Photographers and small film crews who work alone need a camera tripod with its own head, for rooms and outdoors, in dust and light rain. They set it up with one camera on it and nobody to help. The legs must open evenly in one movement and must not slide apart on a polished floor. Each leg must be set to length by hand, without tools. With the legs fully open and all set to one length, whatever it is, and the camera aimed anywhere, the tripod must stand by itself on a level floor.

The user must be able to raise or lower the loaded camera with one hand, and it must not sink when the hand lets go. Each direction of aim must be set and locked on its own, so that a level horizon stays level. The camera must come off by hand in a few seconds, but must not fall if the release is knocked.

The maker builds photographic and lighting stands. Its moulding shop has no unscrewing cores, and assembly is by hand at benches.

| Target | Value |
|---|---|
| Volume | 20,000 a year |
| Camera | 4 kg, centre of mass up to 50 mm above its base |
| Height of the camera's base, fully raised | at least 1,350 mm |
| Folded length | at most 800 mm |
| Mass | at most 3.5 kg |
| Height change with the legs left alone | at least 200 mm, hand force at most 25 N |
| Aim | full circle; 45° up and 80° down; 90° to upright format with the head level |
| Camera socket | 1/4-20 UNC, screw entering 4 to 5 mm |
| Other makers' heads | must fit, 3/8-16 UNC socket |
| Shop price | about €180 |

# The design

**What the camera does to the stand**

The 4 kg camera weighs about 40 N. The worst aim is straight down, with the camera hanging out in front. In the head I arrive at below, its centre is then 162.5 mm from the tilt axis and 106.5 mm from the roll axis. That gives 40 × 0.1625 = 6.5 N m on the tilt lock. The roll joint has its worst load in upright format with the head level: 40 × 0.1065 = 4.3 N m.

The price rules out carbon tubes. The mass limit allows aluminium, so legs and column are extruded 6063.

**Legs that open together**

A two-section leg that just reaches 1,350 mm would be about 555 mm long when closed, and the tripod 786 mm folded. That meets the limit with 14 mm to spare and no height in hand. I accept three more locks and use three sections of 30, 25 and 20 mm. The closed leg is 482 mm from the hinge, and its sections draw out by 322 and 356.5 mm.

Legs that stop separately against the hub would be simple. But with the legs fully drawn out on a slippery floor, a foot stands 539 mm out from its hinge and 573 mm from the column. It carries a third of 70 N, plus 2 × 6.5/(3 × 0.573) = 7.6 N when the camera is aimed down over it. That is 31 N in all, or 16.7 N m at the hinge. A stop 10 mm from the hinge would see 1,670 N. A brace pinned 263 mm below the hinge sees only 64 N. So three braces join the legs to a spider that slides on a guide tube: pulling one leg opens all three. The braces end within 2° of level, where they carry the spread in tension and hardly load the spider. A snap ring stops the spider and a knob locks it.

I open the legs to 28.5° because of the short stance. With the legs closed, the line between two feet is 124 mm from the column. A camera aimed down over it tips with 40 × 0.0385 = 1.5 N m. Legs, hub and guide tube, about 17 N, hold back 2.1 N m. At 25° the camera would tip with 2.1 N m against 1.9 N m, and I would be relying on the head's own weight.

Away from threads and holes, the highest bending stress in a leg's tubes is in the lower one, where it leaves its lock: 14.8 N × 393 mm / 270 mm³ = 22 MPa, against a yield strength of about 170 MPa for 6063-T6. Strength doesn't govern there; the threaded ends and the peg holes are still to be worked out.

For the locks I compare flip levers with twist collars. A lever lock needs a lever, a pivot and an adjusting screw, six times over. A collar needs only a split acetal ring, which its 8° taper closes on the inner tube, and half a turn should free it. The collar is moulded in glass-filled nylon. Its 1 mm pitch thread is cut afterwards, because the shop can't unscrew a core. Acetal shims guide the inner tubes with 0.2 mm of play on the diameter, and ribs in the outer tubes stop them turning.

**Raising 53 N with one hand**

Camera, head and column weigh about 53 N, so a plain sliding column already fails the 25 N limit. A lifting screw would hold by itself, but at 5 mm a turn it needs 40 turns for 200 mm. I choose a rack and a 12-tooth pinion of module 1.25, which lift π × 15 = 47 mm a turn.

A rack runs back under load: 53 N × 7.5 mm = 0.40 N m. A spring of 122 N therefore draws an 8° steel cone on the crank shaft into an acetal bush. At a friction of 0.1, cone and spring end resist with 0.49 N m. Raising takes (0.40 + 0.49)/0.052 = 17 N at the grip, before friction in the teeth and guides. I estimate 22 N in all.

The column is 24 mm across and 428 mm long, with a groove that keeps it from turning. It travels 251 mm. At the top it is still held between the hub's upper end and a friction ring 172 mm below. The guide tube hangs from the hub on its own stay, so cranking doesn't move the legs.

**Aiming one direction at a time**

A ball head has fewer pieces, but slackening it frees every direction at once. So I stack three joints: a fork pans on a post, a link tilts between the fork's cheeks, and a platform rolls on the link. The tilt axis is 41.5 mm above the fork's floor, because the platform's front swings down to 41 mm.

Pan and tilt are slit clamps closed by M6 knobs. Roll has a cone of 30° to its axis, drawn in from behind. With about 15 mm radius at the cone and 16 mm at the washer behind the platform, and a friction of 0.15, 4.3 N m needs about 620 N of pull. That is some 0.75 N m at an M6 knob.

The camera plate sits in a dovetail. A lever's cam presses it home, and a sprung catch must be drawn back before the lever will open. A knock on the lever alone doesn't free the camera.

**Making and buying**

At 20,000 a year the dies pay for themselves, so hub, leg lugs, fork, link and platform are die-cast in A380, with the fits, holes and threads machined. Small dense pieces such as pinion, lever and pan base are zinc castings. Castings need draft, even walls and coring that opens towards the die. Spider, collars and knobs are moulded nylon. One wing knob serves four of the five knob locks. Journals and crank shaft are turned. Standard screws, nuts, pins, rivets and washers and the 3/8-16 stud are bought.

**Putting it together**

The column gets its stop pin, stud and rack, goes up through the hub and is capped by its disc. Pinion, bush and shaft follow, then the hanger, friction ring, column stop and guide tube. The brake spring waits, so that the shaft still turns freely: with the column lying level and its knob slack, the guide tube is twisted until a spring balance draws the column at 10 N. Then come brake spring and spider. Finished legs go between the hub's ears with their washers and hinge screws, and the braces are riveted. They hold the spider, whose tightened knob now keeps the guide tube from turning. The crank is pinned on. The head is built up from its base, and the plate and lever come last.

**Check against the brief**

- Height: met, 1,505 mm. Folded length: met, about 713 mm. Mass: met, 3.09 kg.
- Height change: met, 251 mm. Hand force: to be tested; 22 N is an estimate, becomes 23.4 N with the drag below, and rises with a dry brake. At a friction of 0.12 it is already 23.4 + 0.2 × 0.49/0.052 = 25.3 N, a miss, so the crank must be made longer than 52 mm.
- Holding when let go: to be tested; 0.49 against 0.40 N m is a thin margin. The column's knob locks it for certain work. The friction ring is therefore set at the bench to drag the column with 10 N: the brake then holds (53 − 10) × 7.5 mm = 0.32 N m, and the grip takes 10 × 7.5/52 = 1.4 N more.
- Standing by itself: met by the sum above, at the shortest stance.
- Even opening: met, through the braces. No sliding apart: not yet shown; each brace's collar must hold 64 × sin 28.5° = 31 N along its tube, and that grip is to be tested.
- Leg setting by hand: met, no tools are needed. Whether half a turn frees each leg lock, and whether the leg and head locks hold the load, is to be tested.
- Full circle: met, but with the column low, a crank that stands up must first be folded over to hang down, and the pan knob's wing turned up. At the lowest position the fork's underside is then the lowest part that pans. Hub, disc and pan base with its washer put it 41 + 9 + 7.5 = 57.5 mm above the leg hinges. The column knob's wing reaches 26 mm above its axis, to 26 + 26 = 52 mm, and the folded crank's grip at most 8.6 mm above the shaft's, to 27.5 + 8.6 = 36 mm.
- Tilt: met, 60° up and 90° down. Roll: met, 100° each way with the head level. Aiming one direction at a time: each joint has its own knob; met, except for roll when aimed straight down, which is a miss and stays open.
- Camera screw: met as drawn, 4.5 mm proud of the unpressed pad; that the tightened pad gives by no more than 0.5 mm is to be tested. Other heads: met, the stud stands 9.5 mm proud.
- Camera release: the catch guards it; the time is to be tested.
- Dust and rain: to be tested. The steel is plated, blackened or stainless, but nothing is sealed, so wet legs must be drawn out to dry.
- Price: not costed; pieces, machining and bench time have to be reckoned against the €180 before release. Aluminium tubes, castings, the shared knob and standard screws serve it.

Some weak spots remain. The wide legs put the feet on a circle of about 1,150 mm at full height, which is a lot of floor. Aimed straight down, the platform's clamp lies between the cheeks, so roll has to be set first; the jaws must be shortened or the cheeks cut back until they pass each other. The long nylon rack may come out of the mould bowed; the column's dovetail has to straighten it, and if it binds there, it must be moulded in two lengths. The hinge screws rely on threadlocker against the legs' drag, and that hold is to be tested. While the spider's knob is slack, only friction holds the guide tube, and a twist by hand would change the column's drag; whether the setting lasts in use is to be tested, and the tube needs a lock of its own against turning.

design.py (build123d, millimetres) builds the pieces and their assembly, and ends with product, the parts list, where each made piece names the folder of its shop programs. Its other words: bodies: what moves as one, the first standing still; joins: how the copies of a body hold; joints: a tree, each at 0 in the pose drawn; stops: copies that meet at the end of a range; loops: pins that close a linkage; couples: gears, screws, belts and cables; springs: their two ends; order: each copy with the way it comes from, and how far; show: about six seconds of the product at work; carries: the load of its use; yearly: how many are made in a year; spec: the ratings, loads, sizes and flows of such a product. Part 1 of 3:

FILE: design.py
"""Braced camera tripod: three-section legs with twist locks, crank column and three-way head."""
from math import acos, atan2, cos, degrees, hypot, pi, radians, sin, sqrt, tan

from build123d import *


DRAFT = 1
CORE_DRAFT = 2
UNC_3_8, UNC_16 = 9.525, 25.4 / 16  # head stud, 3/8-16 UNC (ISO 1222)
UNC_1_4, UNC_20 = 6.35, 25.4 / 20  # camera screw, 1/4-20 UNC (ISO 1222)

# Legs: stations are measured down the leg from its hinge
LEG_TURNS = (-30, 90, 210)
SPREAD = 28.5
HINGE_R = 34
UPPER_D, MIDDLE_D, LOWER_D = 30, 25, 20
TUBE_WALL, LOWER_WALL = 1.5, 1
RIB_W, RIB_H = 3, 0.7  # two ribs in each outer tube
TUBE_TOP, INNER_TOP, LOWER_END, LEG_END = 14.5, 36, 470, 482
LOCK_TOP, LOCK_L, LOCK_GAP, LOCK_WALL, LOCK_RIBS = 383, 34, 0.5, 2.8, 12
LOCK_PITCH, LOCK_THREAD, LOCK_RING_L, LOCK_SKIRT, LOCK_CONE = 1, 18, 10, 3, 8
LOCK_WAIST = 3 - LOCK_RING_L  # a ring's bore is narrowest under the middle of its wedge
LOCK_MOUTH, LOCK_RESERVE = 3, 2  # a plain mouth and spare thread let a collar tighten two turns beyond its grip
SHIM_L, SHIM_T, PEG_D, PEGS = 40, 0.9, 5, (10, 30)
EYE_R, EYE_W, FLANGE_T, SPIGOT_L, DRAG_TILT = 9.5, 11.2, 2.5, 20, 17
HINGE_D, HINGE_SHANK, HINGE_SCREW_L, HINGE_THREAD, WASHER_NEST, NEST_D = 6, 26, 37, 9, 0.3, 12.6
NEST_LEAD = 20  # each nest's floor falls away to its mouth, which takes the wave washer at its free height of 1.3
FLAT_WASHER = (HINGE_D, 12, 0.5)  # DIN 988; it backs the lug against the one wave washer of each hinge
FOOT_D, FOOT_CONE, FOOT_BOSS_D, PAD_EDGE = 38, 14, 24.5, 4
MIDDLE_LOCK_TOP = LOCK_TOP + LOCK_L + LOCK_GAP
FOOT_TOP = MIDDLE_LOCK_TOP + LOCK_L + LOCK_GAP
UPPER_L = LOCK_TOP + LOCK_THREAD - TUBE_TOP
MIDDLE_L = MIDDLE_LOCK_TOP + LOCK_THREAD - INNER_TOP
LOWER_L = LOWER_END - INNER_TOP
SIN, COS = sin(radians(SPREAD)), cos(radians(SPREAD))
HINGE_Z = (LEG_END - PAD_EDGE) * COS + (FOOT_D / 2 - PAD_EDGE) * SIN + PAD_EDGE

# Braces, spider and guide tube: heights are measured from the leg hinges
BAND_TOP, BAND_L, BAND_D, BAND_LUG_W, BAND_SLIT, BAND_RIM = 292, 20, 35.5, 13.6, 4.6, 0.7
BAND_PIN, BAND_SCREW = (-23.5, 5.5), (-21.5, -11.5)
BRACE_W, BRACE_H, BRACE_WALL, BRACE_NOTCH, BRACE_GROOVES = 17, 7, 1.5, 8, (-4, 0, 4)
SPIDER_Z, SPIDER_PIN_R, SPIDER_ROOF, SPIDER_TOP, SPIDER_D, SPIDER_W = -266, 20, 4, 19, 47, 22.5
SPIDER_KNOB_Z, SPIDER_NUT_Y, SPIDER_SOLE = 10, -22, -5.5
GUIDE_D, GUIDE_WALL, GUIDE_TOP, GUIDE_L = 30, 2, -107.5, 284
GLAND_D, GLAND_PITCH, GLAND_L, GLAND_RIM_D, GLAND_GAP, GLAND_TOP = 28, 0.75, 12, 31, 1, 4.5
STAY_W, STAY_Y, STAY_PIN_Y, STAY_PIN_Z, STAY_PIN_L = 11.6, (12.5, 17), 17.5, -4, 40  # behind the column
FRICTION_D, FRICTION_L, FRICTION_CONE, FRICTION_KEY = 27, 12, 15, (3, 1.5)
STOP_WIRE = 2  # snap ring DIN 7993 A30 under the spider
STOP_RING_Z = SPIDER_Z + SPIDER_SOLE - STOP_WIRE / 2 - GUIDE_TOP
CAP_D, CAP_SOCKET, CAP_L = 39, 5, 16
PIN_R = HINGE_R + (BAND_TOP - BAND_PIN[1]) * SIN + BAND_PIN[0] * COS
PIN_Z = -(BAND_TOP - BAND_PIN[1]) * COS + BAND_PIN[0] * SIN
BRACE_L = hypot(PIN_R - SPIDER_PIN_R, PIN_Z - SPIDER_Z)
BRACE_SLOPE = degrees(atan2(PIN_Z - SPIDER_Z, PIN_R - SPIDER_PIN_R))

# Hub, column and crank
HUB_R, HUB_W, HUB_BACK, HUB_TOP, HUB_WALL = 29, 55, 32, 41, 3
EAR_R, EAR_W, EAR_GAP, YOKE_FILLET, HINGE_SEAT = 10, 40, 12, 35, 17
EAR_POCKETS = ((11.75, 5.5, 15.5), (-10.2, 4, 13))  # middle, width and depth of the coring; narrow in the tapped ear, for a long thread
HUB_KNOB_Z = 26
COLUMN_D, COLUMN_L, COLUMN_TOP, COLUMN_WALL = 24, 428, 72, 1.5
GROOVE_W, GROOVE_Y = 5, -9.3
LIFT_UP, STOP_PIN_D = 220, 4  # a pin in the groove meets the hub's key
STOP_PIN_Z = -COLUMN_TOP - EAR_R - LIFT_UP - STOP_PIN_D / 2
PORT_D, STOP_T = 7.95, 4  # screw port through the column
STOP_FLAT, RACK_L = 1, COLUMN_L - 0.8  # room for the vestiges of the stop's and the rack's gates
DISC_D, DISC_NECK_D, DISC_T, DISC_NECK, STUD_L, STUD_PROUD = 47, 33, 9, 3.5, 35, 9.5
MODULE, TEETH, SHIFT, BACKLASH, PINION_W, PINION_HUB = 1.25, 12, 0.3, 0.2, 8, 10.4
RACK_BASE_Y, RACK_PITCH_Y, RACK_W, RACK_BASE_W, RACK_TEETH = 6.5, 9.7, 9.6, 12, 70
SHAFT_Y, SHAFT_Z = RACK_PITCH_Y + MODULE * (TEETH / 2 + SHIFT), 27.5
SHAFT_D, SHAFT_FLAT, FLAT_ENDS, SHAFT_TIP_D, SHAFT_TIP = 8, 2.5, (-4.4, 6.1), 5, -20.6
SPRING_D, SPRING_WIRE, SPRING_COILS, SPRING_FREE, SPRING_L = 9, 1.5, 3.5, 15, 11.5  # draws the shaft's cone into the bush
BUSH_X, BUSH_D, BUSH_L = HUB_W / 2 - 0.17, 15, 18
BUSH_SEAT_D, BUSH_SEAT, BUSH_KEY_D, BRAKE_D, BRAKE_CONE = 11, 8, 3, 12, 8
SHAFT_HEAD_D, SHAFT_HEAD, SHAFT_END, FOLD_X, TONGUE_R, SLOT_W = 13, 46.2, 58.5, 54, 3.5, 5
SLOT_FLOOR = FOLD_X - TONGUE_R - 0.15
CRANK_R, CRANK_DROOP, CRANK_BOSS_X = 52, 11, 42.5
GRIP_L, GRIP_NECK, GRIP_W, GRIP_T, GRIP_BORE_L, GRIP_PIN_L = 25.5, 5.5, 14, 10, 10.5, 17
KNOB_L, KNOB_D, WING_L, WING_T, KNOB_SCREW_Z = 15, 15, 26, 8, 7
TILT_WING_L, KNOB_WASHER_T = 20.5, 1.6  # the tilt knob turns between the fork's cheeks
SLUG_D, SLUG_L = 4.8, 6

# Head: the fork's heights are measured from its underside, the link's from the tilt axis and the platform's from the roll axis
PAN_TURN, ROLL_TURN = 51, 93
BASE_D, BASE_T, WASHER_T = 59, 7, 0.5
POST_D, POST_L, RELIEF_W = 20, 13.5, 10
PAN_BORE_L = POST_L - WASHER_T - 0.3
FORK_FLOOR, FORK_GAP, FORK_DRAFT, TILT_Z, CHEEK_RISE, CHEEK_SEAT = 15, 44, 0.6, 56.5, 16, 28.3
PAN_LUG_X, PAN_LUG_Y, PAN_SCREW_Y, PAN_SCREW_Z, SLIT_W = (-11, 23), 41, 34, 9, 4
JOURNAL_D, DOWEL_D, DOWEL_R, TILT_JOURNAL_L = 28, 3, 9, FORK_GAP - 0.1
TILT, TILT_PIN_R, TILT_SLOT_W = [-60, 90], 12, 5  # a pin in the link meets the floor of a slot in the journal
TILT_PIN_TURN, TILT_SWING = -sum(TILT) / 2, radians(TILT[1] - TILT[0]) / 2
TILT_SLOT_Y = (TILT_PIN_R + 0.3) * cos(TILT_SWING) - STOP_PIN_D / 2 * sin(TILT_SWING)
ROLL_CONE, ROLL_CONE_D, ROLL_DRAW = 30, 33, 1
SHOULDER_D, SHOULDER_L, SHOULDER_THREAD, SHOULDER_R = 4, 20, 7, 10  # two shoulder screws key and retain the roll journal
SHOULDER_GUIDE = 5  # their holes fit only next to the journal, so that the screws take no bending
ROLL_SPIGOT_D, ROLL_SPIGOT_L = 12, 14.5  # the journal's spigot slides in the link and carries the platform
PAN_WASHER, JOURNAL_WASHER = (POST_D + 0.5, BASE_D - 0.5), (JOURNAL_D + 0.3, 36)
LINK_W, LINK_R, LINK_BACK, LINK_TOP, LINK_CORNER, ROLL_Z = 42.6, 20, -1.5, 77, 8, 56
LUG_LEAN, LUG_END, LUG_BACK, TILT_SCREW_U, TILT_SLIT, TILT_SLIT_W = 20, 27.5, 14, 21.5, -4, 2.5
BLOCK_FRONT, BLOCK_BACK, BLOCK_W, BLOCK_TOP, JAW_W, JAW_END, ROLL_SLIT_X = -41, -20.5, 63, 52, 42, -38.5, -5.5
BLOCK_MID = (BLOCK_FRONT + BLOCK_BACK) / 2
JAW_R = (BLOCK_BACK - BLOCK_FRONT) / 2
ROLL_SCREW_SUNK = 9.7
DIAL_D, DIAL_T, DIAL_RECESS, TICK_R, TICK_L, TICK_STEP, TICKS = 39.5, 2.5, 2.85, 16.2, 3.5, 18, 10
SEAT_Z, SEAT_FRONT, SEAT_BACK, RAIL_X, DOVETAIL = 45, -33, 28, 26, 60
SEAT_UNDER = [(24, SEAT_Z - 6.5), (-24, SEAT_Z - 7)]  # the seat's underside, lower beneath the lever's spring
PLATE_W, PLATE_L, PLATE_T, PLATE_WEB, RUBBER_T = 46, 60, 10, (4.5, 7.3), 1.5
CAMERA_PROUD = 4.5
CLIP_BORE, CLIP_D, CLIP_T, CLIP_GAP, CLIP_RUN = 5, 11, 0.7, 4.1, 7.6  # E-clip DIN 6799 5, and how far it is pushed on
CLIP_ROOM = 2 * CLIP_RUN + CLIP_D + 0.8
PLATE_NOTCH = ((-17, -2.6), 4.5, 12)  # corner, floor and length of the catch's notch, which takes the nose within 20 degrees of lever each way
LEVER_X, LEVER_W, LEVER_T, LEVER_TIP, BUTTON_X, THUMB_AT = -27, 27, 5, -25, -22, (-9.5, -17.5)
PIVOT_D, PIVOT_L, RELEASE = 6, 7, -50
PIVOT_HUB_D, PIVOT_PLAY = 8, 0.15  # the lever's hub takes the cam's lift to the washer, past the catch
SHUT, STOP_LUG, STOP_LUG_Y = 19, (4, 5, 3), -12  # with no plate, a lug under the lever lands on the platform's side at this angle
LEVER_PEG_R, LEVER_PEG_D, LEVER_PEG_TURN, PEG_SLOT = 6.5, 3, 103, (5.8, 3.55, 8.3, 4.2)  # slot: end, sides and depth
LEVER_SPRING = dict(outer=4, wire=0.6, active_coils=18, free_length=29, fitted_length=24)
CATCH_W, CATCH_T, CATCH_NOSE, CATCH_BOSS_D, CATCH_TAB_X, CATCH_TRAVEL = 14, 1.6, (12.8, -0.9), 7, -6.4, 3.5
CATCH_SPRING = dict(outer=3.4, wire=0.4, active_coils=10, free_length=13.5, fitted_length=10.5)
CAM_THROW, CAM_RESERVE = 1.5, 50  # the cam grips so many degrees before its dead centre
CAM_SQUEEZE = 0.05  # at each edge of the plate
BUTTON_D, BUTTON_T, BUTTON_RECESS = 19, 4, 0.5


def hole(at, along, d, depth, **more):
    return dict(at=tuple(at), along=tuple(along), d=d, depth=depth, **more)


def lug_point(u, w):
    """Y and Z of a point on the link's leaning clamp lugs: u outward along the slit, w across it."""
    a = radians(LUG_LEAN)
    return u * sin(a) + w * cos(a), u * cos(a) - w * sin(a)


def turned_by(angle, point):
    return tuple(Vector(point).rotate(Axis.Z, angle))


DRAG_WAY = (cos(radians(DRAG_TILT - SPREAD)), 0, sin(radians(DRAG_TILT - SPREAD)))
HUB_HOLES = [
    hole((0, 0, HUB_TOP), (0, 0, -1), 21.8, HUB_TOP + EAR_R),
    *[h for a in LEG_TURNS for h in (
        hole(turned_by(a, (HINGE_R, EAR_W / 2, 0)), turned_by(a, (0, -1, 0)), HINGE_D - 0.2, EAR_W / 2 + 10.5, ream=HINGE_D),
        hole(turned_by(a, (HINGE_R, -EAR_W / 2, 0)), turned_by(a, (0, 1, 0)), 4.2, EAR_W / 2, tap=5, tap_depth=17, countersink=8.5))],
    hole((0, -HUB_R, HUB_KNOB_Z), (0, 1, 0), 5, 23, tap=6, tap_depth=16),
    hole((HUB_W / 2, SHAFT_Y, SHAFT_Z + BUSH_SEAT_D / 2), (-1, 0, 0), BUSH_KEY_D, 5),
    hole((HUB_W / 2, SHAFT_Y, SHAFT_Z), (-1, 0, 0), BUSH_SEAT_D - 0.3, 14.5, ream=BUSH_SEAT_D),
    hole((HUB_W / 2, SHAFT_Y, SHAFT_Z), (-1, 0, 0), SHAFT_D + 0.5, HUB_W / 2),
    hole((HUB_W / 2, SHAFT_Y, SHAFT_Z), (-1, 0, 0), SHAFT_TIP_D - 0.2, 41, ream=SHAFT_TIP_D),
    hole((-HUB_W / 2, SHAFT_Y, SHAFT_Z), (1, 0, 0), SPRING_D + 1, 9),
    hole((-HUB_W / 2, STAY_PIN_Y, STAY_PIN_Z), (1, 0, 0), STOP_PIN_D - 0.2, STAY_PIN_L + 2, ream=STOP_PIN_D - 0.02),
]
HANGER_HOLES = [hole((-STAY_W / 2, STAY_PIN_Y, STAY_PIN_Z - GUIDE_TOP), (1, 0, 0), STOP_PIN_D - 0.2, STAY_W + 2, ream=STOP_PIN_D - 0.02)]
LUG_HOLES = [
    hole((0, EYE_W / 2, 0), (0, -1, 0), HINGE_D - 0.2, EYE_W + 2, ream=HINGE_D),
    hole(Vector(DRAG_WAY) * EYE_R, -Vector(DRAG_WAY), 3.3, 10.5, tap=4, tap_depth=9.4),
]
PEG_HOLES = {d: [hole((side * d / 2, 0, -z), (-side, 0, 0), PEG_D, 4) for z in PEGS for side in (-1, 1)] for d in (MIDDLE_D, LOWER_D)}
BAND_HOLES = [hole((x, BAND_LUG_W / 2, z), (0, -1, 0), d, BAND_LUG_W + 2) for (x, z), d in ((BAND_PIN, 3.1), (BAND_SCREW, 3.4))]
SPIDER_HOLES = [hole(turned_by(a, (SPIDER_PIN_R, SPIDER_W / 2, 0)), turned_by(a, (0, -1, 0)), 3.1, SPIDER_W + 1) for a in LEG_TURNS]
COLUMN_HOLES = [
    hole((0, 0, 0), (0, 0, -1), PORT_D, 26, tap=UNC_3_8, pitch=UNC_16, tap_depth=21),
    hole((0, 0, -COLUMN_L), (0, 0, 1), 8.5, 20, tap=10, tap_depth=15),
    hole((0, GROOVE_Y, STOP_PIN_Z), (0, 1, 0), STOP_PIN_D - 0.2, 8, ream=STOP_PIN_D - 0.02),
]
DISC_HOLES = [hole((0, 0, DISC_T), (0, 0, -1), PORT_D, DISC_T + 6, tap=UNC_3_8, pitch=UNC_16, tap_depth=DISC_T + 3.5)]
SHAFT_HOLES = [
    hole((FOLD_X, 0, SHAFT_HEAD_D / 2), (0, 0, -1), 2.8, SHAFT_HEAD_D + 2, ream=2.98),
    hole((SHAFT_TIP, 0, 0), (1, 0, 0), 2.5, 8.5, tap=3, tap_depth=7),
]
CRANK_HOLES = [
    hole((FOLD_X, 0, SLOT_W / 2), (0, 0, -1), 3.1, SLOT_W + 2),
    hole((CRANK_BOSS_X, -CRANK_R, 0), (1, 0, 0), 3.8, 7, ream=4),
]
BASE_HOLES = [
    hole((0, 0, 0), (0, 0, 1), PORT_D, 14.5, tap=UNC_3_8, pitch=UNC_16, tap_depth=12),
    hole((0, 0, BASE_T + POST_L), (0, 0, -1), 4.2, 12, tap=5, tap_depth=10),
]
FORK_HOLES = [
    hole((0, 0, 0), (0, 0, 1), POST_D - 0.3, FORK_FLOOR, ream=POST_D),
    *[hole((side * CHEEK_SEAT + side * 0.7, 0, TILT_Z), (-side, 0, 0), 5.5, 10, countersink=12.6) for side in (-1, 1)],
    hole((BASE_D / 2, 0, TILT_Z - DOWEL_R), (-1, 0, 0), DOWEL_D - 0.2, 10, ream=DOWEL_D - 0.02),
    hole((PAN_LUG_X[1], PAN_SCREW_Y, PAN_SCREW_Z), (-1, 0, 0), 6.6, PAN_LUG_X[1] - 0.5),
    hole((PAN_LUG_X[0], PAN_SCREW_Y, PAN_SCREW_Z), (1, 0, 0), 5, 15, tap=6, tap_depth=12.5),
]
TILT_JOURNAL_HOLES = [
    hole((0, 0, 0), (0, 0, 1), 4.2, 16, tap=5, tap_depth=12),
    hole((0, 0, TILT_JOURNAL_L), (0, 0, -1), 4.2, 16, tap=5, tap_depth=12),
    hole((DOWEL_R, 0, TILT_JOURNAL_L), (0, 0, -1), DOWEL_D + 0.1, 7, countersink=DOWEL_D + 1.8),
]
ROLL_JOURNAL_HOLES = [
    hole((0, 0, -ROLL_SPIGOT_L), (0, 0, 1), 5, 16, tap=6, tap_depth=14.2),
    *[hole((0, y, 0), (0, 0, 1), 2.5, 10, tap=3, tap_depth=SHOULDER_THREAD + 1) for y in (-SHOULDER_R, SHOULDER_R)],
]
TILT_PIN_WAY = Vector(0, 1, 0).rotate(Axis.X, TILT_PIN_TURN)
LINK_HOLES = [
    hole((0, -LINK_R, ROLL_Z), (0, 1, 0), ROLL_SPIGOT_D - 0.2, ROLL_SPIGOT_L + 0.5, ream=ROLL_SPIGOT_D),
    hole((0, LINK_BACK, ROLL_Z), (0, -1, 0), 6.6, 6),
    *[h for z in (-SHOULDER_R, SHOULDER_R) for h in (
        hole((0, LINK_BACK, ROLL_Z + z), (0, -1, 0), SHOULDER_D + 0.5, LINK_R + LINK_BACK - SHOULDER_GUIDE),
        hole((0, -LINK_R, ROLL_Z + z), (0, 1, 0), SHOULDER_D - 0.1, SHOULDER_GUIDE + 2, ream=SHOULDER_D + 0.1))],
    hole(TILT_PIN_WAY * LINK_R, -TILT_PIN_WAY, STOP_PIN_D - 0.2, 8, ream=STOP_PIN_D - 0.02),
    hole((0, *lug_point(TILT_SCREW_U, LUG_BACK)), (0, *lug_point(0, -1)), 5, 35, tap=6, tap_depth=33),
    hole((0, *lug_point(TILT_SCREW_U, LUG_BACK)), (0, *lug_point(0, -1)), 6.6, LUG_BACK - TILT_SLIT),
]
SEAT = Rot(0, -0.6, 0)  # the seat leans by its draft
PIVOT = SEAT * Pos(LEVER_X, 0, SEAT_Z)
LEVER_PEG = turned_by(LEVER_PEG_TURN, (LEVER_PEG_R, 0, 0))
LEVER_SPRING_AT = (LEVER_PEG[0] + LEVER_PEG_D / 2, (PEG_SLOT[1] + PEG_SLOT[2]) / 2, -2.8)
PLATFORM_HOLES = [
    hole((-JAW_W / 2, BLOCK_MID, JAW_END + JAW_R), (1, 0, 0), 5.5, JAW_W / 2 + ROLL_SLIT_X),
    hole((ROLL_SLIT_X, BLOCK_MID, JAW_END + JAW_R), (1, 0, 0), 4.2, 15.5, tap=5, tap_depth=12.5),
    hole(PIVOT.position, Plane(SEAT).z_dir * -1, 3.3, 11, tap=4, tap_depth=9.5),
    hole((PIVOT * Pos(LEVER_SPRING_AT) * Pos(-4, 0, 0)).position, Plane(SEAT).x_dir, LEVER_SPRING["outer"] + 0.2, LEVER_SPRING["fitted_length"] + 4),
]
LEVER_HOLES = [hole((0, 0, PIVOT_L - PIVOT_PLAY), (0, 0, -1), PIVOT_D - 0.2, PIVOT_L + 2, ream=PIVOT_D + 0.05)]
CATCH_HOLES = [
    hole((BUTTON_X, 0, CATCH_T), (0, 0, -1), 3.3, 9.5, tap=4, tap_depth=8),
    hole((*THUMB_AT, CATCH_T), (0, 0, -1), 2.5, 7.5, tap=3, tap_depth=6),
]


# ---- Features that several pieces share


def revolved(points, plane=Plane.XY, mode=Mode.ADD):
    """Revolves an outline of (radius, height) points about the plane's normal."""
    with BuildSketch(Plane(plane.origin, plane.x_dir, -plane.y_dir)) as outline:
        Polygon(*points, align=None)
    return revolve(outline.sketch, Axis(plane.origin, plane.z_dir), mode=mode)


def drill(holes):
    """Drilled, reamed, tapped and countersunk holes; threads stand at their major diameter."""
    for h in holes:
        plane, r, depth = Plane(h["at"], z_dir=h["along"]), h["d"] / 2, h["depth"]
        revolved([(0, 0), (r, 0), (r, depth), (0, depth + 0.6 * r)], plane, Mode.SUBTRACT)
        for d, length in (h.get("tap"), h.get("tap_depth")), (h.get("ream"), depth - 0.5):
            if d:
                revolved([(0, 0), (d / 2, 0), (d / 2, length), (0, length)], plane, Mode.SUBTRACT)
        if sink := h.get("countersink", 0) / 2:
            revolved([(0, 0), (sink, 0), (0, sink)], plane, Mode.SUBTRACT)


def lean(length, angle=DRAFT):
    return length * tan(radians(angle))

def make_washer(bore, d, t):
    with BuildPart() as washer:
        revolved([(bore / 2, 0), (d / 2, 0), (d / 2, t), (bore / 2, t)])
    return washer.part


def make_spring(spring):
    return make_washer(spring["outer"] - 2 * spring["wire"], spring["outer"], spring["fitted_length"])


def split_ring(outline):
    """A clamp ring with one slit, so that it can close on the tube inside it."""
    with BuildPart() as ring:
        revolved(outline)
        with BuildSketch(Plane.YZ):
            Polygon((-0.9, 5), (-0.8, 0), (-1.1, -14), (1.1, -14), (0.8, 0), (0.9, 5), align=None)
        extrude(amount=20, mode=Mode.SUBTRACT)
    return ring.part

# ---- Legs


def ribbed_section(d):
    with BuildSketch() as section:
        Circle(d / 2)
        Circle(d / 2 - TUBE_WALL, mode=Mode.SUBTRACT)
        with GridLocations(0, d - 2 * TUBE_WALL, 1, 2):
            Rectangle(RIB_W, 2 * RIB_H)
    return section.sketch


def make_upper_tube():
    with BuildPart() as tube:
        extrude(ribbed_section(UPPER_D), amount=-UPPER_L)
    return tube.part


def make_middle_tube():
    with BuildPart() as tube:
        extrude(ribbed_section(MIDDLE_D), amount=-MIDDLE_L)
        drill(PEG_HOLES[MIDDLE_D])
    return tube.part


def make_lower_tube():
    with BuildPart() as tube:
        with BuildSketch():
            Circle(LOWER_D / 2)
            Circle(LOWER_D / 2 - LOWER_WALL, mode=Mode.SUBTRACT)
        extrude(amount=-LOWER_L)
        drill(PEG_HOLES[LOWER_D])
    return tube.part


def make_shim(d):
    """Half a guide sleeve for the top of the inner tube of diameter d; its edges ride on the ribs."""
    with BuildPart() as shim:
        revolved([(d / 2, 0), (d / 2 + SHIM_T, 0), (d / 2 + SHIM_T, -SHIM_L), (d / 2, -SHIM_L)])
        split(bisect_by=Plane.YZ.offset(RIB_W / 2 + 0.2))
        with BuildSketch(Plane.YZ.offset(d / 2 + 0.3)):
            with Locations(*[(0, -z) for z in PEGS]):
                Circle(PEG_D / 2 - 0.1)
        extrude(amount=-1.4)
    return shim.part


def lock_cone(d):
    """Large and small radius and length of the wedge in the lock of the outer tube of diameter d."""
    large, small = d / 2 - 0.7, d / 2 - 1.6
    return large, small, (large - small) / tan(radians(LOCK_CONE))


def make_lock_ring(d):
    """Its skirt reaches into the outer tube, and is keyed on the ribs."""
    large, small, length = lock_cone(d)
    bore, skirt = (d - UPPER_D + MIDDLE_D) / 2 - 0.02, d / 2 - TUBE_WALL - 0.2
    with BuildPart() as ring:
        add(split_ring([(bore + 0.12, LOCK_SKIRT), (skirt - 0.04, LOCK_SKIRT), (skirt, 0), (large + 0.06, 0),
                        (large, length - LOCK_RING_L), (small, -LOCK_RING_L), (bore + 0.04, -LOCK_RING_L), (bore, LOCK_WAIST)]))
        Box(RIB_W + 0.3, d, LOCK_SKIRT, align=(Align.CENTER, Align.CENTER, Align.MIN), mode=Mode.SUBTRACT)
    return ring.part


def collar_moulding(d):
    r, (large, small, length) = d / 2 + LOCK_WALL, lock_cone(d)
    cone_end, lip = LOCK_THREAD + LOCK_RING_L, d / 2 - 2.2
    with BuildPart() as collar:
        revolved([(d / 2 - 0.47, -LOCK_MOUTH), (d / 2 + 0.2, -LOCK_MOUTH), (d / 2 + 0.25, 0),
                  (r - 0.6, 0), (r, -0.6), (r + 0.1, -4), (r - lean(24, 1.5), -28), (r - 1.3, -31.5), (r - 2.2, -LOCK_L),
                  (lip, -LOCK_L), (lip + 0.1, -cone_end - LOCK_RESERVE - 0.4), (small - lean(LOCK_RESERVE, LOCK_CONE), -cone_end - LOCK_RESERVE),
                  (small, -cone_end), (large, length - cone_end)])
        with BuildPart(mode=Mode.PRIVATE) as rib:
            with BuildSketch(Plane.XZ):
                with Locations((0, -10.5)):
                    SlotCenterToCenter(21, 4.6, rotation=90)
                split(bisect_by=Plane.YZ, keep=Keep.BOTTOM)
            revolve(axis=Axis.Z)
            split(bisect_by=Plane.YZ.offset(0.4))
        with PolarLocations(r - 1.2, LOCK_RIBS):
            with Locations(Location((0, 0, -4), (0, 1.6, 0))):
                add(rib.part)
    return collar.part


def make_lock_collar(d):
    with BuildPart() as collar:
        add(collar_moulding(d))
        Cylinder(d / 2, 2 * (LOCK_THREAD + LOCK_RESERVE), mode=Mode.SUBTRACT)  # the fine thread is cut, for want of an unscrewing core
    return collar.part


def lug_casting():
    neck, bore = TUBE_TOP - FLANGE_T, UPPER_D / 2 - TUBE_WALL - 0.15
    end, floor = -TUBE_TOP - SPIGOT_L, EYE_W / 2 - WASHER_NEST
    with BuildPart() as lug:
        with BuildSketch(Plane.XZ):
            Circle(EYE_R)
            Polygon((0.5 - EYE_R, -2), (-EYE_R - 0.5, -neck - 1), (EYE_R + 2, -neck - 1), (EYE_R - 1, -3.8), align=None)
        extrude(amount=EYE_W / 2, both=True, taper=DRAFT)
        with BuildPart(mode=Mode.SUBTRACT):  # the washers' nests are open outward, with a lead-in, so that they slide in between lug and ear
            for side in (-1, 1):
                with BuildSketch(Plane.XZ.offset(side * EYE_W / 2)):
                    with Locations((EYE_R, 0)):
                        SlotCenterToCenter(2 * EYE_R, NEST_D)
                extrude(amount=-side * EYE_W / 4, taper=10)
            ramp = [(0, floor), (NEST_D / 2, floor), (NEST_D, floor - lean(NEST_D / 2, NEST_LEAD))]
            revolved([*[(r, -y) for r, y in ramp[::-1]], *ramp], Plane.XZ, Mode.SUBTRACT)
        half = [(2.7, floor), (0, floor)]  # cored hole
        revolved([*[(r, -y) for r, y in half[::-1]], (2.4, 0), *half], Plane.XZ, Mode.SUBTRACT)
        revolved([(0, 1 - neck), (UPPER_D / 2 - 0.6, -neck - 0.2), (UPPER_D / 2, -neck - 0.8), (UPPER_D / 2, 0.1 - TUBE_TOP), (bore, -TUBE_TOP),
                  (bore, end + 1), (bore - 0.5, end), (10.8, end), (10, -TUBE_TOP - 1), (9, -TUBE_TOP), (0, -TUBE_TOP)])
        with BuildSketch(Plane.XY.offset(-TUBE_TOP)):  # grooves for the tube's ribs
            with PolarLocations(bore, 2, start_angle=90):
                Trapezoid(RIB_W + 0.8, 2 * RIB_H + 0.3, 84, rotation=90)
        extrude(amount=-SPIGOT_L, mode=Mode.SUBTRACT)
        with BuildSketch(Plane.XY.offset(-TUBE_TOP)):  # coring of the neck
            SlotOverall(15, 4.4)
        extrude(amount=9, taper=3, mode=Mode.SUBTRACT)
    return lug.part


def make_leg_lug():
    with BuildPart() as lug:
        add(lug_casting())
        drill(LUG_HOLES)
    return lug.part


HINGE_SCREW_HEAD = [(HINGE_D / 2 - 0.025, 1 - HINGE_SHANK), (HINGE_D / 2 - 0.025, 0), (4.75, 0), (4.75, 0.6), (4, 1.7), (2.4, 2.75), (0, 2.75)]
HINGE_BLANK_R, HINGE_KEY, HINGE_SOCKET = 2.24, 3, (2.75, 1)


def make_hinge_screw():
    """The leg turns on its plain shank; only its M5 tip is threaded, and is locked in the hub with high-strength threadlocker against the leg's drag."""
    end, run_out = -HINGE_SCREW_L, HINGE_THREAD - HINGE_SCREW_L
    with BuildPart() as screw:
        revolved([(0, end), (2.5, end), (2.5, run_out), (HINGE_BLANK_R, run_out), (HINGE_BLANK_R, -HINGE_SHANK), *HINGE_SCREW_HEAD])
        with BuildSketch(Plane.XY.offset(HINGE_SOCKET[1])):
            RegularPolygon(HINGE_KEY / 2, 6, major_radius=False)
        extrude(amount=HINGE_KEY, mode=Mode.SUBTRACT)
    return screw.part


def make_foot_shell():
    r, socket, boss = LOWER_D / 2 + 0.1, LOWER_END - FOOT_TOP, FOOT_BOSS_D / 2
    with BuildPart() as shell:
        revolved([(r + 0.2, 0), (13, 0), (13.3, -2.5), (FOOT_D / 2 - 0.5, 1.5 - FOOT_CONE), (FOOT_D / 2, -FOOT_CONE), (FOOT_D / 2 - 2.5, -FOOT_CONE),
                  (boss + 1.6, -7.5), (boss + 0.3, -7.5), (boss, -socket - 2), (0, -socket - 2), (0, -socket), (r, -socket)])
    return shell.part


def make_foot_pad():
    height, socket = LEG_END - FOOT_TOP - FOOT_CONE, LOWER_END + 2 - FOOT_TOP - FOOT_CONE
    with BuildPart() as pad:
        revolved([(FOOT_BOSS_D / 2 + 0.4, 0), (FOOT_D / 2, 0), (FOOT_D / 2, -height), (0, -height), (0, -socket), (FOOT_BOSS_D / 2 + 0.15, -socket)])
        fillet(pad.edges().filter_by(GeomType.CIRCLE).sort_by(Axis.Z)[0], PAD_EDGE)
    return pad.part


# ---- Braces, spider and guide tube


def band_moulding():
    """The brace collar: a split band with two lugs, whose ears carry the brace."""
    x, z = BAND_PIN
    with BuildPart() as band:
        with BuildSketch():
            Circle(BAND_D / 2)
            with Locations((x / 2 - 2, 0)):
                Rectangle(4 - x, BAND_LUG_W)
            fillet(vertices().filter_by_position(Axis.X, -20, -10), 2)
        extrude(amount=-BAND_L, taper=0.5)
        with BuildSketch(Plane.XZ):
            Polygon((x - 4, 0), (x + 6, 0), (x + 3.5, z + 3.7), (x - 3.8, z + 3.7), align=None)
            fillet(vertices().group_by(Axis.Y)[-1], 3.2)
        extrude(amount=BAND_LUG_W / 2, both=True)
        with BuildSketch(Plane.YZ):
            for side in (-1, 1):
                Polygon((side * BAND_LUG_W / 2, 0), (side * 8, 0), (side * 8, 12), (side * (BAND_LUG_W / 2 - 0.15), 12), align=None)
        extrude(amount=-30, mode=Mode.SUBTRACT)
        with BuildSketch(Plane.YZ):
            Polygon((-BAND_SLIT / 2 - 0.3, 12), (-BAND_SLIT / 2, -BAND_L), (BAND_SLIT / 2, -BAND_L), (BAND_SLIT / 2 + 0.3, 12), align=None)
        extrude(amount=-30, mode=Mode.SUBTRACT)
        mouth = UPPER_D / 2 + lean(BAND_L / 2, 0.6)
        revolved([(0, 0), (mouth, 0), (UPPER_D / 2, -BAND_L / 2), (mouth, -BAND_L), (0, -BAND_L)], mode=Mode.SUBTRACT)
        for end, inward in (0, -1), (-BAND_L, 1):  # broken rims
            r = BAND_D / 2 - lean(-end, 0.5)
            with BuildSketch(Plane.XZ.rotated((0, 0, -135))):
                Polygon((r - BAND_RIM, end), (r + 1, end), (r + 1, end + inward * (BAND_RIM + 1)), align=None)
            revolve(axis=Axis.Z, revolution_arc=270, mode=Mode.SUBTRACT)
    return band.part


def make_brace_collar():
    with BuildPart() as band:
        add(band_moulding())
        drill(BAND_HOLES)
    return band.part


def brace_section():
    with BuildSketch() as section:
        Rectangle(BRACE_W, BRACE_H)
        fillet(vertices().group_by(Axis.Y)[-1], 1.2)
        with Locations((0, -BRACE_WALL)):
            Rectangle(BRACE_W - 2 * BRACE_WALL, BRACE_H, mode=Mode.SUBTRACT)
        with Locations(*[(y, BRACE_H / 2 + 0.6) for y in BRACE_GROOVES]):
            Circle(1, mode=Mode.SUBTRACT)
    return section.sketch


def make_brace():
    with BuildPart() as brace:
        with BuildSketch(Plane.YZ.offset(-BRACE_H)):
            add(brace_section())
        extrude(amount=BRACE_L + 2 * BRACE_H)
        with BuildSketch(Plane.XZ):
            with Locations((BRACE_L / 2, 0)):
                RectangleRounded(BRACE_L + BRACE_H, BRACE_H + 0.4, BRACE_H / 2 - 0.1)
            with Locations((0, 0), (BRACE_L, 0)):
                Circle(3.1 / 2, mode=Mode.SUBTRACT)
        extrude(amount=BRACE_W, both=True, mode=Mode.INTERSECT)
        with BuildSketch():
            with Locations((BRACE_L, 0)):
                RectangleRounded(2 * BRACE_NOTCH, BRACE_W - 2 * BRACE_WALL, 2)
        extrude(amount=BRACE_H, mode=Mode.SUBTRACT)
    return brace.part


def spider_knob_hole():
    with BuildPart() as core:
        revolved([(0, 14), (2.55, 14), (2.65, 20), (3.2, 20), (3.7, 60), (0, 60)], Plane.XZ.shift_origin((0, 0, SPIDER_KNOB_Z)))
    return core.part


def spider_moulding():
    r, hood = GUIDE_D / 2 + 0.15, SPIDER_PIN_R + 5
    with BuildPart() as spider:
        revolved([(r, SPIDER_SOLE), (r + 1.1, SPIDER_SOLE), (r + 1.25, SPIDER_ROOF), (SPIDER_D / 2, SPIDER_ROOF), (SPIDER_D / 2 - 0.5, SPIDER_ROOF + 3.5),
                  (r + 1.8, SPIDER_TOP), (r + 0.26, SPIDER_TOP)])
        with BuildSketch(Plane.XY.offset(SPIDER_ROOF)):
            with PolarLocations(hood - 4.5, 3, LEG_TURNS[0]):
                Rectangle(9, SPIDER_W)
        extrude(amount=2.5, taper=CORE_DRAFT)
        with BuildSketch(Plane.XY.offset(SPIDER_ROOF)):
            with PolarLocations(hood - 6.3, 3, LEG_TURNS[0]):
                with GridLocations(0, SPIDER_W - 2.5, 1, 2):
                    Rectangle(12.6, 2.5)
        extrude(amount=SPIDER_SOLE - SPIDER_ROOF, taper=0.5)
        with BuildSketch(Plane.XZ.offset(17)):
            Polygon((-8.2, SPIDER_ROOF), (8.2, SPIDER_ROOF), (8, SPIDER_KNOB_Z + 8.3), (-8, SPIDER_KNOB_Z + 8.3), align=None)
            fillet(vertices().group_by(Axis.Y)[-1], 7.5)
        extrude(amount=15)
        with BuildSketch(Plane.YZ):
            Polygon((-32, SPIDER_ROOF), (-31.5, SPIDER_TOP), (-33, SPIDER_TOP), align=None)
        extrude(amount=10, both=True, mode=Mode.SUBTRACT)
        with BuildPart(mode=Mode.SUBTRACT):  # coring, with ribs over the ears and at the knob
            revolved([(r + 1.7, SPIDER_ROOF), (21.3, SPIDER_ROOF), (20.8, SPIDER_ROOF + 3.5), (18.3, SPIDER_ROOF + 8.5), (r + 1.9, SPIDER_ROOF + 8.5)])
            with BuildSketch(Plane.XY.offset(SPIDER_ROOF)):
                with PolarLocations(hood - 6.3, 3, LEG_TURNS[0]):
                    with GridLocations(0, SPIDER_W - 2.5, 1, 2):
                        Rectangle(15, 2.5)
                with Locations((0, -20)):
                    Rectangle(7.4, 10)
            extrude(amount=9, taper=-1, mode=Mode.SUBTRACT)
        add(spider_knob_hole(), mode=Mode.SUBTRACT)
        with BuildSketch(Plane.XY.offset(SPIDER_ROOF)):
            with Locations((0, SPIDER_NUT_Y - 2.6)):
                Rectangle(10.4, 5.5)
        slot = extrude(amount=SPIDER_TOP, taper=0.5, mode=Mode.PRIVATE)
        for side in (-1, 1):
            slot = split(slot, Plane((0, 0, SPIDER_KNOB_Z + 5.9), z_dir=(side, 0, -sqrt(3))), mode=Mode.PRIVATE)
        add(slot, mode=Mode.SUBTRACT)
    return spider.part


def make_spider():
    with BuildPart() as spider:
        add(spider_moulding())
        drill(SPIDER_HOLES)
    return spider.part


FRICTION_SEAT = GLAND_L + FRICTION_L
GUIDE_BORE = [((GLAND_D - GLAND_PITCH) / 2, 0), ((GLAND_D - GLAND_PITCH) / 2, lean(0.825, 90 - FRICTION_CONE) - FRICTION_SEAT),
              (GUIDE_D / 2 - GUIDE_WALL, lean(0.2, 90 - FRICTION_CONE) - FRICTION_SEAT)]  # wedge seat


def make_guide_tube():
    """It screws onto the hanger: twisted by hand, it wedges the friction ring on the column."""
    with BuildPart() as tube:
        revolved([*GUIDE_BORE, (GUIDE_D / 2 - GUIDE_WALL, -GUIDE_L), (GUIDE_D / 2, -GUIDE_L), (GUIDE_D / 2, 0)])
        Cylinder(GLAND_D / 2, 2 * (GLAND_L + 1.5), mode=Mode.SUBTRACT)
        with Locations((0, 0, STOP_RING_Z - STOP_WIRE / 2)):
            add(make_washer(GUIDE_D - STOP_WIRE, GUIDE_D + 1, STOP_WIRE), mode=Mode.SUBTRACT)
    return tube.part


def make_friction_ring():
    """Keyed in the hanger's end, so that it stands still as the tube is twisted."""
    bore, r, (wide, high) = COLUMN_D / 2 - 0.02, FRICTION_D / 2, FRICTION_KEY
    with BuildPart() as ring:
        add(split_ring([(bore + 0.11, 0), (r + 0.08, 0), (r, lean(0.7, 90 - FRICTION_CONE) - FRICTION_L), (r - 0.7, -FRICTION_L), (bore, -FRICTION_L)]))
        with Locations((0.1 - r, 0)):
            Box(1.2, wide, high, align=(Align.MIN, Align.CENTER, Align.MIN))
    return ring.part


GLAND_BORE = [(COLUMN_D / 2 + 0.15, GLAND_TOP), (COLUMN_D / 2 + 0.4, -GLAND_L)]
GLAND_SHANK = [(GLAND_D / 2, -GLAND_L), (GLAND_D / 2, -1), (GLAND_D / 2 - 0.6, -1), (GLAND_D / 2 - 0.6, GLAND_GAP), (GLAND_RIM_D / 2, GLAND_GAP)]


def hanger_casting(shank):
    """The gland that carries the guide tube; its stay is pinned into the hub, so that the column moves alone."""
    (inner, outer), rim, eye = STAY_Y, GLAND_RIM_D / 2, STAY_PIN_Z - GUIDE_TOP
    back = 2 * STAY_PIN_Y - inner
    with BuildPart() as hanger:
        with BuildSketch(Plane.YZ):
            Polygon((inner, GLAND_GAP + 0.5), (outer, GLAND_GAP + 0.5), (outer, eye - 9), (back, eye - 4), (back, eye + 4), (back - 1.5, eye + 5.5),
                    (inner + 1, eye + 5.5), (inner, eye + 3), align=None)
            with Locations((STAY_PIN_Y, eye)):
                Circle(1.4, mode=Mode.SUBTRACT)
        extrude(amount=STAY_W / 2, both=True, taper=DRAFT)
        revolved([*GLAND_BORE, *shank, (rim, GLAND_TOP - 0.7), (rim - 0.6, GLAND_TOP - 0.2)])
        with Locations((0, 0, FRICTION_KEY[1] + 0.3 - GLAND_L)):  # notch for the friction ring's key
            Box(rim, FRICTION_KEY[0] + 0.4, GLAND_L, align=(Align.MAX, Align.CENTER, Align.MAX), mode=Mode.SUBTRACT)
    return hanger.part


def make_guide_hanger():
    with BuildPart() as hanger:
        add(hanger_casting(GLAND_SHANK))
        drill(HANGER_HOLES)
    return hanger.part


def make_end_cap():
    r = GUIDE_D / 2
    with BuildPart() as cap:
        revolved([(r + 0.2, CAP_SOCKET), (CAP_D / 2 - 1, CAP_SOCKET), (CAP_D / 2, CAP_SOCKET - 1), (CAP_D / 2 - 0.2, -1.5), (r, -2.5), (r - 0.3, 6.5 - CAP_L),
                  (r - 1.5, CAP_SOCKET - CAP_L), (1.5, CAP_SOCKET - CAP_L), (1.5, 7 - CAP_L), (r - 2.2, 7 - CAP_L), (r - 1.9, 0), (r + 0.1, 0)])
    return cap.part


# ---- Hub, column and crank


def hub_bore(stock=0):
    """The column's way through the hub, with the key that runs in its groove."""
    with BuildSketch() as bore:
        Circle(COLUMN_D / 2 + 0.1 - stock)
        with Locations((0, GROOVE_Y - 2.2 + stock)):
            Rectangle(GROOVE_W - 0.2 + 2 * stock, 4, mode=Mode.SUBTRACT)
    return bore.sketch


def yoke_blank():
    with BuildPart() as yoke:
        with BuildSketch(Plane.XY.offset(EAR_R)):
            with PolarLocations(0, 3, LEG_TURNS[0]):
                Rectangle(HINGE_R + EAR_R + 1, EAR_W, align=(Align.MIN, Align.CENTER))
            fillet(vertices().sort_by_distance((0, 0))[:3], YOKE_FILLET)
        extrude(amount=-2 * EAR_R, taper=DRAFT)
        with BuildSketch(Plane.XY.offset(EAR_R)):  # foot of the gear housing
            RectangleRounded(HUB_W - 1, HUB_BACK - HUB_WALL, 2, align=(Align.CENTER, Align.MIN))
        extrude(amount=-2 * EAR_R, taper=DRAFT)
    return yoke.part


def hub_casting():
    under, boss, deep = Plane.XY.offset(-EAR_R), COLUMN_D / 2 + 2.7, EAR_R + HUB_TOP - HUB_WALL
    with BuildPart() as hub:
        add(yoke_blank())
        for a in LEG_TURNS:
            with BuildSketch(Plane.XZ.rotated((0, 0, a))):
                with Locations((HINGE_R, 0)):
                    Rectangle(2 * EAR_R, 3 * EAR_R, align=(Align.MIN, Align.CENTER))
                    Circle(EAR_R, mode=Mode.SUBTRACT)
            extrude(amount=EAR_W / 2 + 1, both=True, mode=Mode.SUBTRACT)
        with BuildSketch(under):
            with PolarLocations(HINGE_R + 1, 3, LEG_TURNS[0]):
                Rectangle(26, EAR_GAP + 2 * lean(EAR_R))
        extrude(amount=2 * EAR_R, taper=DRAFT, mode=Mode.SUBTRACT)
        with BuildSketch(Plane.XY.offset(EAR_R)):
            Circle(HUB_R)
            Rectangle(HUB_W, HUB_BACK, align=(Align.CENTER, Align.MIN))
            fillet(vertices().group_by(Axis.Y)[-1], 4)
        extrude(amount=HUB_TOP - EAR_R, taper=DRAFT)
        fillet(hub.edges().group_by(Axis.Z)[-1], 0.8)
        with BuildPart(mode=Mode.SUBTRACT):  # coring round the column's boss
            with BuildSketch(under):
                Circle(HUB_R - HUB_WALL - 0.5)
            extrude(amount=deep, taper=1.2)
            with BuildSketch(under):
                RectangleRounded(43.5, HUB_BACK - 5.5, 2, align=(Align.CENTER, Align.MIN))
            extrude(amount=deep, taper=1.2)
            revolved([(0, -EAR_R), (boss, -EAR_R), (boss + lean(deep, 1.2), deep - EAR_R), (0, deep - EAR_R)], mode=Mode.SUBTRACT)
            for width, side in (17, Align.MIN), (8, Align.MAX):
                with BuildSketch(under):
                    Rectangle(width, HUB_BACK, align=(Align.CENTER, side))
                extrude(amount=deep, taper=-0.8, mode=Mode.SUBTRACT)
        with BuildSketch(under):  # pinion pocket
            with Locations((0, 19.1)):
                Rectangle(EAR_GAP + 0.7, 22.2)
        extrude(amount=deep, taper=1.2, mode=Mode.SUBTRACT)
        for y, width, depth in EAR_POCKETS:
            with BuildSketch(under):
                with PolarLocations(HINGE_R - 4, 3, LEG_TURNS[0]):
                    with Locations((0, y)):
                        RectangleRounded(18, width, width / 2 - 0.75)
            extrude(amount=depth, taper=2.5, mode=Mode.SUBTRACT)
        loft([under * hub_bore(0.3), Plane.XY.offset(HUB_TOP) * hub_bore(1.4)], mode=Mode.SUBTRACT)
    return hub.part


def make_hub():
    with BuildPart() as hub:
        add(hub_casting())
        extrude(hub_bore(), amount=HUB_TOP, both=True, mode=Mode.SUBTRACT)
        for a in LEG_TURNS:
            revolved([(0, 0), (5, 0), (5, 5), (0, 5)], Plane(turned_by(a, (HINGE_R, HINGE_SEAT, 0)), z_dir=turned_by(a, (0, 1, 0))), Mode.SUBTRACT)
        drill(HUB_HOLES)
    return hub.part


def rack_outline(play, top):
    root = RACK_PITCH_Y - 1.25 * MODULE
    side = [(RACK_BASE_W / 2 + 2.5 * play, RACK_BASE_Y - play), (RACK_W / 2 + play, root), (RACK_W / 2 + play - (0 if play else 0.05), top)]
    return side + [(-x, y) for x, y in side[::-1]]

def column_section():
    with BuildSketch() as section:
        Circle(COLUMN_D / 2)
        with BuildSketch(mode=Mode.SUBTRACT):  # two voids beside the screw port
            Circle(COLUMN_D / 2 - COLUMN_WALL)
            Circle(6.5, mode=Mode.SUBTRACT)
            Rectangle(GROOVE_W + 2 * COLUMN_WALL, COLUMN_D, mode=Mode.SUBTRACT)
            with Locations((0, 9.9)):
                Rectangle(COLUMN_D, 10, mode=Mode.SUBTRACT)
        Circle(PORT_D / 2, mode=Mode.SUBTRACT)
        Polygon(*rack_outline(0.15, COLUMN_D), align=None, mode=Mode.SUBTRACT)
        with Locations((0, GROOVE_Y)):
            Rectangle(GROOVE_W, 4, align=(Align.CENTER, Align.MAX), mode=Mode.SUBTRACT)
    return section.sketch


def make_column():
    with BuildPart() as column:
        extrude(column_section(), amount=-COLUMN_L)
        drill(COLUMN_HOLES)
    return column.part


def make_rack():
    """Shut in by the disc and the stop, and shorter than the column so that both seat."""
    pitch, flank, deep = pi * MODULE, tan(radians(20)), 1.25 * MODULE
    first = (COLUMN_TOP - SHAFT_Z + radians(CRANK_DROOP) * MODULE * TEETH / 2) % pitch + pitch
    with BuildPart() as rack:
        with BuildSketch():
            Polygon(*rack_outline(0, RACK_PITCH_Y + MODULE), align=None)
        extrude(amount=-RACK_L)
        with BuildSketch(Plane.YZ):
            half = pitch / 4 + BACKLASH / 4
            with Locations(*[(RACK_PITCH_Y, -first - k * pitch) for k in range(RACK_TEETH)]):
                Polygon(*[(y, side * (half + y * flank)) for y, side in ((-deep, -1), (deep, -1), (deep, 1), (-deep, 1))], align=None)
            with Locations((RACK_PITCH_Y, -first - (RACK_TEETH - 1) * pitch)):  # the plain tail feeds the teeth in the mould
                Rectangle(2 * deep, COLUMN_L, align=(Align.MIN, Align.MAX))
        extrude(amount=RACK_W, both=True, mode=Mode.SUBTRACT)
    return rack.part


def pinion_section(draft):
    """Involute teeth of 20 degrees, taken in all round by draft."""
    r, angle = MODULE * TEETH / 2, radians(20)
    base, root, tip = r * cos(angle), r + MODULE * (SHIFT - 1.25) - draft, r + MODULE * (SHIFT + 1) - draft
    half = (MODULE * (pi / 2 + 2 * SHIFT * tan(angle)) - BACKLASH) / (2 * r) + tan(angle) - angle - draft / base
    radii = [base + (tip - base) * (k / 4) ** 1.5 for k in range(5)]
    flank = [Vector(-q, 0).rotate(Axis.Z, degrees(half - tan(acos(base / q)) + acos(base / q))) for q in radii]
    with BuildSketch() as section:
        with BuildSketch(mode=Mode.PRIVATE) as tooth:
            with BuildLine():
                Spline(*flank)
                Line(flank[0], flank[0] * 0.8)
                mirror(about=Plane.XZ)
                for end in flank[-1], flank[0] * 0.8:
                    Line(end, (end.X, -end.Y))
            make_face()
        Circle(root)
        with PolarLocations(0, TEETH):
            add(tooth.sketch)
        fillet(vertices().filter_by(lambda v: hypot(v.X, v.Y) < root + 0.01), 0.3)
    return section.sketch


def make_pinion():
    """Its D bore slides on the shaft's flat, and its hubs run between the walls of the pocket."""
    with BuildPart() as pinion:
        loft([Plane.YZ.offset(PINION_W / 2) * pinion_section(0), Plane.YZ.offset(-PINION_W / 2) * pinion_section(lean(PINION_W, 0.6))], ruled=True)
        revolved([(0, -PINION_HUB / 2), (5.3, -PINION_HUB / 2), (5.3, PINION_HUB / 2), (0, PINION_HUB / 2)], Plane.YZ)
        with BuildSketch(Plane.YZ):
            Circle(SHAFT_D / 2 + 0.03)
            split(bisect_by=Plane.XZ.offset(-SHAFT_FLAT - 0.06))
        extrude(amount=PINION_HUB, both=True, taper=-0.6, mode=Mode.SUBTRACT)
    return pinion.part


SHAFT_R, TIP_R = SHAFT_D / 2 - 0.025, SHAFT_TIP_D / 2 - 0.025
SHAFT_OUTLINE = [(TIP_R - 0.2, SHAFT_TIP), (TIP_R, SHAFT_TIP + 0.2), (TIP_R, FLAT_ENDS[0]), (SHAFT_R, FLAT_ENDS[0]),
                 (SHAFT_R, SHAFT_HEAD - lean(BRAKE_D / 2 - SHAFT_R, 90 - BRAKE_CONE)), (BRAKE_D / 2, SHAFT_HEAD), (SHAFT_HEAD_D / 2, SHAFT_HEAD)]

BUSH_R = SHAFT_D / 2 + 0.08
BUSH_CONE_Z = SHAFT_HEAD - BUSH_X - lean(BRAKE_D / 2 - BUSH_R, 90 - BRAKE_CONE)


def make_crank_shaft():
    with BuildPart() as shaft:
        revolved([(0, SHAFT_TIP), *SHAFT_OUTLINE, (SHAFT_HEAD_D / 2, SHAFT_END), (0, SHAFT_END)], Plane.YZ)
        with Locations((FLAT_ENDS[1], 0, SHAFT_FLAT)):
            Box(FLAT_ENDS[1] - FLAT_ENDS[0], SHAFT_D, 2, align=(Align.MAX, Align.CENTER, Align.MIN), mode=Mode.SUBTRACT)
        with Locations((SLOT_FLOOR, 0, 0)):
            Box(10, 2 * SHAFT_HEAD_D, SLOT_W, align=(Align.MIN, Align.CENTER, Align.CENTER), mode=Mode.SUBTRACT)
        drill(SHAFT_HOLES)
    return shaft.part


def make_shaft_bush():
    """Keyed to the hub; its cone brakes the shaft, so that the column stays when the crank is let go."""
    seat, mouth = BUSH_SEAT_D / 2 - 0.08, BUSH_R + lean(BUSH_L - BUSH_CONE_Z, BRAKE_CONE)
    with BuildPart() as bush:
        revolved([(BUSH_R, BUSH_CONE_Z), (mouth, BUSH_L), (BUSH_D / 2 - 0.7, BUSH_L), (BUSH_D / 2 - 0.2, BUSH_L - 0.5),
                  (BUSH_D / 2, 0), (seat, 0), (seat, 0.6 - BUSH_SEAT), (seat - 0.3, -BUSH_SEAT), (BUSH_R + 0.2, -BUSH_SEAT)])
        with BuildSketch():
            with Locations((-BUSH_SEAT_D / 2, 0)):
                Circle(BUSH_KEY_D / 2 - 0.08)
            Circle(seat - 0.5, mode=Mode.SUBTRACT)
        extrude(amount=-4.5)
    return bush.part


def make_brake_spring():
    return make_washer(SPRING_D - 2 * SPRING_WIRE, SPRING_D, SPRING_L)


def crank_casting():
    x = FOLD_X
    with BuildPart() as crank:
        with BuildSketch():
            with Locations((x, 0)):
                Circle(TONGUE_R)
            Polygon((x - TONGUE_R, 0), (x - TONGUE_R, -8), (x + 1.5, -13), (x + 4.5, -10), (x + TONGUE_R, -7), (x + TONGUE_R, 0), align=None)
        extrude(amount=SLOT_W / 2 - 0.1, both=True)
        with BuildSketch():
            SlotArc(Edge.make_three_point_arc((x + 3, -10), (x + 1, -30), (CRANK_BOSS_X + 4.5, 2.5 - CRANK_R)), 5)
        extrude(amount=4.2, both=True, taper=3)
        fillet(crank.edges().group_by(Axis.Z)[0] + crank.edges().group_by(Axis.Z)[-1], 1.2)
        revolved([(0, 0), (3.6, 0), (3.8, 1), (3.8, 7), (3.2, 8.7), (1.8, 9.7), (0, 10)], Plane((CRANK_BOSS_X, -CRANK_R, 0), (0, 1, 0), (1, 0, 0)))
    return crank.part


def make_crank_arm():
    with BuildPart() as crank:
        add(crank_casting())
        drill(CRANK_HOLES)
    return crank.part


def make_grip():
    with BuildPart() as grip:
        with BuildSketch(Plane.XY.offset(GRIP_NECK)):
            RectangleRounded(GRIP_T, GRIP_W, 1.2)
        extrude(amount=GRIP_L - GRIP_NECK, taper=0.6)
        revolved([(0, 0), (4.6, 0), (4.9, GRIP_NECK), (0, GRIP_NECK)])
        revolved([(0, 0), (2.2, 0), (2.3, GRIP_BORE_L), (3.4, GRIP_BORE_L), (3.6, GRIP_L), (0, GRIP_L)], mode=Mode.SUBTRACT)
    return grip.part


GRIP_PIN_OUTLINE = [(0, -GRIP_PIN_L), (1.7, -GRIP_PIN_L), (2.02, 0.6 - GRIP_PIN_L), (2.02, 0), (3.2, 0), (3.2, 1.2), (2.8, 1.6), (0, 1.6)]


def make_grip_pin():
    with BuildPart() as pin:
        revolved(GRIP_PIN_OUTLINE)
    return pin.part
